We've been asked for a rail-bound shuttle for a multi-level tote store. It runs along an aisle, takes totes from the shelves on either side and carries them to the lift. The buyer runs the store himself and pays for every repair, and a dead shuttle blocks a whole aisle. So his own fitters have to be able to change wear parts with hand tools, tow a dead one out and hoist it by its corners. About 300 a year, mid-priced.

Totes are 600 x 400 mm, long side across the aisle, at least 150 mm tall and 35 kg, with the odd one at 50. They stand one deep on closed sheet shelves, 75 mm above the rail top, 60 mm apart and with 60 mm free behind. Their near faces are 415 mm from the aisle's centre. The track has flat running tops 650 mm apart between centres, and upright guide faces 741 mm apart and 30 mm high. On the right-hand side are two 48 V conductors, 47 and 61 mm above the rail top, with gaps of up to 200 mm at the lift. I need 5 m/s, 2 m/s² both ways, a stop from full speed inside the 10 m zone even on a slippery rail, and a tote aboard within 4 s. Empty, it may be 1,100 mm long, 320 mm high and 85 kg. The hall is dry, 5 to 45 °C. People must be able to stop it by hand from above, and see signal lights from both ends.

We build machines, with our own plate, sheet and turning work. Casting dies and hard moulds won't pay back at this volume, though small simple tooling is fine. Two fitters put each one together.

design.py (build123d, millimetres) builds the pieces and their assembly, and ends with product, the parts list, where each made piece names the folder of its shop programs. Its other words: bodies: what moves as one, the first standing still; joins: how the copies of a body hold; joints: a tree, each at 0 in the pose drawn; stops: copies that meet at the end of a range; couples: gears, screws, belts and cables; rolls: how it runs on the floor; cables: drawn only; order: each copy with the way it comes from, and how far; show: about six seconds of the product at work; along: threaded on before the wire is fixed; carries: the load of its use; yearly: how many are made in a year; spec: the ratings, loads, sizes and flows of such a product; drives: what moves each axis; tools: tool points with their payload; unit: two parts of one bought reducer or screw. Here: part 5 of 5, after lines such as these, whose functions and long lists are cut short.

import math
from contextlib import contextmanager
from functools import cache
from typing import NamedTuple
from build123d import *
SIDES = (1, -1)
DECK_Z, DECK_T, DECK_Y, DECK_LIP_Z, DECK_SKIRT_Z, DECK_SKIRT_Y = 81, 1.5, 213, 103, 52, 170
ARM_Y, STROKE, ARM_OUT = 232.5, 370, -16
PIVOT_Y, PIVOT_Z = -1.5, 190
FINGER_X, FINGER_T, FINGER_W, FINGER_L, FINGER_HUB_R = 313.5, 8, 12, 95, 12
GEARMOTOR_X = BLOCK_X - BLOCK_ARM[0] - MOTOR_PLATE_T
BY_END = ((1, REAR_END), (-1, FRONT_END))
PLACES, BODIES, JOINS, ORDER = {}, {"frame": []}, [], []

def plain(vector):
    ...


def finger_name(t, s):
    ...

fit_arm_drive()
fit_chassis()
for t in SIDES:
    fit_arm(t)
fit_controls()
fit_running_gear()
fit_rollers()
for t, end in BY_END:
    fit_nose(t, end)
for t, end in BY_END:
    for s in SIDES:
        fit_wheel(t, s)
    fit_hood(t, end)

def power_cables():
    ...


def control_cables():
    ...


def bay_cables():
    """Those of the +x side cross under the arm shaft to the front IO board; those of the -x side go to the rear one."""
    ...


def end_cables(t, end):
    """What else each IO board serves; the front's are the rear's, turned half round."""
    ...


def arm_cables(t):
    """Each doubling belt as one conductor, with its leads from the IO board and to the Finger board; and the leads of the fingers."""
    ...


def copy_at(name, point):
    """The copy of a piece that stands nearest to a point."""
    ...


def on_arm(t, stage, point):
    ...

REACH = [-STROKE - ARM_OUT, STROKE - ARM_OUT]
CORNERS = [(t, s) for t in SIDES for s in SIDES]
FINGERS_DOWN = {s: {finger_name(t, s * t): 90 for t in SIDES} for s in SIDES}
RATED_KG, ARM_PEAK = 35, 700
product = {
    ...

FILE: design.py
    "drives": [
        {"joint": "travel", "by": ["Travel motor-1", "Travel rotor-1"], "rated": 15, "peak": 45, "speed": 3600, "brake": True},
        # For both middle stages; the tips pull with half of what the slides leave of it. The motor gives 550 N at its rated 11 A; the peak is the drive's limit of 14 A.
        {"joint": "reach", "by": ["Arm motor-1", "Arm rotor-1"], "rated": 500, "peak": ARM_PEAK, "speed": 650},
        *({"joint": finger_name(t, s), "by": [copy_at(name, on_arm(t, 2, (s * GEARMOTOR_X, PIVOT_Y, PIVOT_Z))) for name in ("Finger gearmotor", "Finger gearmotor shaft")],
           "rated": 0.5, "peak": 1, "speed": 180} for t, s in CORNERS),
    ],
    "tools": [{"on": "Deck-1", "at": [0, 0, DECK_Z], "payload_kg": RATED_KG}],
    "carries": [{"on": ["Deck-1"], "newtons": 500}],
    # 48 V, 40 A, in red and blue cores of 6 mm2: conductor rail > both Collectors > Blocking diode > Breaker. Each Collector has
    #   its own 40 A fuse and diode, so that nothing flows back to a shoe, or from a live length of rail into a dead one.
    #   Supercapacitor (40 A slow fuse, for the 78 A peaks, shoe bounce and the stop on a dead rail) > Store contactor > the same side of the Breaker, which so isolates both.
    #   Breaker > Bus block > the Converter by its 6 A way, and through the Contactor both servo drives.
    #   The Store contactor drops with the Breaker, with the Selector at off, or 5 s after the rail dies; it then puts the store on the
    #   Discharge resistor, which takes it under 10 V in five minutes.
    # Braking: the store takes up to 20 A, and the travel drive's chopper gives the rest of the 2.8 kW to the Brake resistor (3.6 kW at 52 V).
    # 24 V, 5 A: Converter > Controller, Radio, Safety relay and the rear IO board; the grey trunk takes it, with CAN, to the front IO board.
    # Travel motor (26 A, 78 A peak): orange cable from the Travel servo drive; its encoder green; its brake (24 V, 0.5 A) black,
    #   through the resting contacts of the Brake relay.
    # Arm motor (11 A, limited to 14 A): orange cable from the Arm servo drive; its encoder green. Green CAN: Controller > arm drive > travel drive.
    #   The home sensors are also the arms' pre-limit: a tip's cover leaves the last of them 112 before its stop, and the Controller orders a quick stop
    #   if the tips then run outward faster than 0.6 m/s, or the motor's encoder gives another place.
    # Safety relay (yellow cables). Inputs: Stop button, Selector, and the Rail monitor, which trips only when both Collectors are dead.
    #   At once it cuts the 24 V of all four finger motors and has both drives brake. Only the front axle brakes, so the ramp is the working 2 m/s2
    #   (2.5 s and 6.3 m from 5 m/s, at a grip of 0.41), eased when the Encoder's free wheel shows slip (at a grip of 0.3, with 50 kg and rear end
    #   first: 3.4 s and 8.5 m). The travel drive closes the brake at standstill; STO and the Contactor drop after 4 s, which outlasts the longest stop.
    #   The aisle's stopping zone is 10 m. The drives' cable also brings 24 V for their logic and the brake.
    # Service socket: Ethernet to the Controller (green, as is the Radio's), and a black pair to the Brake relay. 24 V from outside pulls that relay in,
    #   which parts the brake from the drive and lifts it, so that a dead shuttle can be towed.
    # Each IO board: two home, two shelf and two rail sensors, a gap sensor, the range finder, the Light board (24 V, 0.15 A; it feeds three
    #   LED strips) and the arm's two belts; the rear one also the Encoder, the front one the Load sensor. Travel needs both gaps clear and both tips home.
    # Each Finger board (24 V, 1.5 A by the lower belt, CAN by the upper): two gear motors (0.3 A, 0.7 A stalled) on its bridges, four finger sensors.
    #   The two Finger boards are the ends of that CAN line, and terminate it.
    "cables": [*power_cables(), *control_cables(), *bay_cables(), *(c for t, end in BY_END for c in end_cables(t, end) + arm_cables(t))],
    "order": ORDER,
    "show": [
        {"move": {"travel": 540}, "seconds": 1.1},
        {"move": {"reach": REACH[0]}, "seconds": 0.9},
        {"move": FINGERS_DOWN[-1], "seconds": 0.4},
        {"move": {"reach": -ARM_OUT}, "seconds": 0.9},
        {"move": {**FINGERS_DOWN[1], "travel": 0}, "seconds": 1.1},
        {"move": {"reach": REACH[1]}, "seconds": 0.9},
        {"move": {name: 0 for s in SIDES for name in FINGERS_DOWN[s]}, "seconds": 0.4},
        {"move": {"reach": 0}, "seconds": 0.9},
    ],
    "spec": {"grams": 75000, "volts": 48, "watts": 1500,
             "loads": [{"on": "Finger-1", "newtons": ARM_PEAK / 2, "way": [1, 0, 0], "at": plain(on_arm(1, 2, (FINGER_X, PIVOT_Y - 11, PIVOT_Z + 46)))},
                       {"on": "Roller tread-1", "newtons": 500, "way": [-1, 0, 0]}, {"joint": "travel", "newton_metres": 45}]},
}
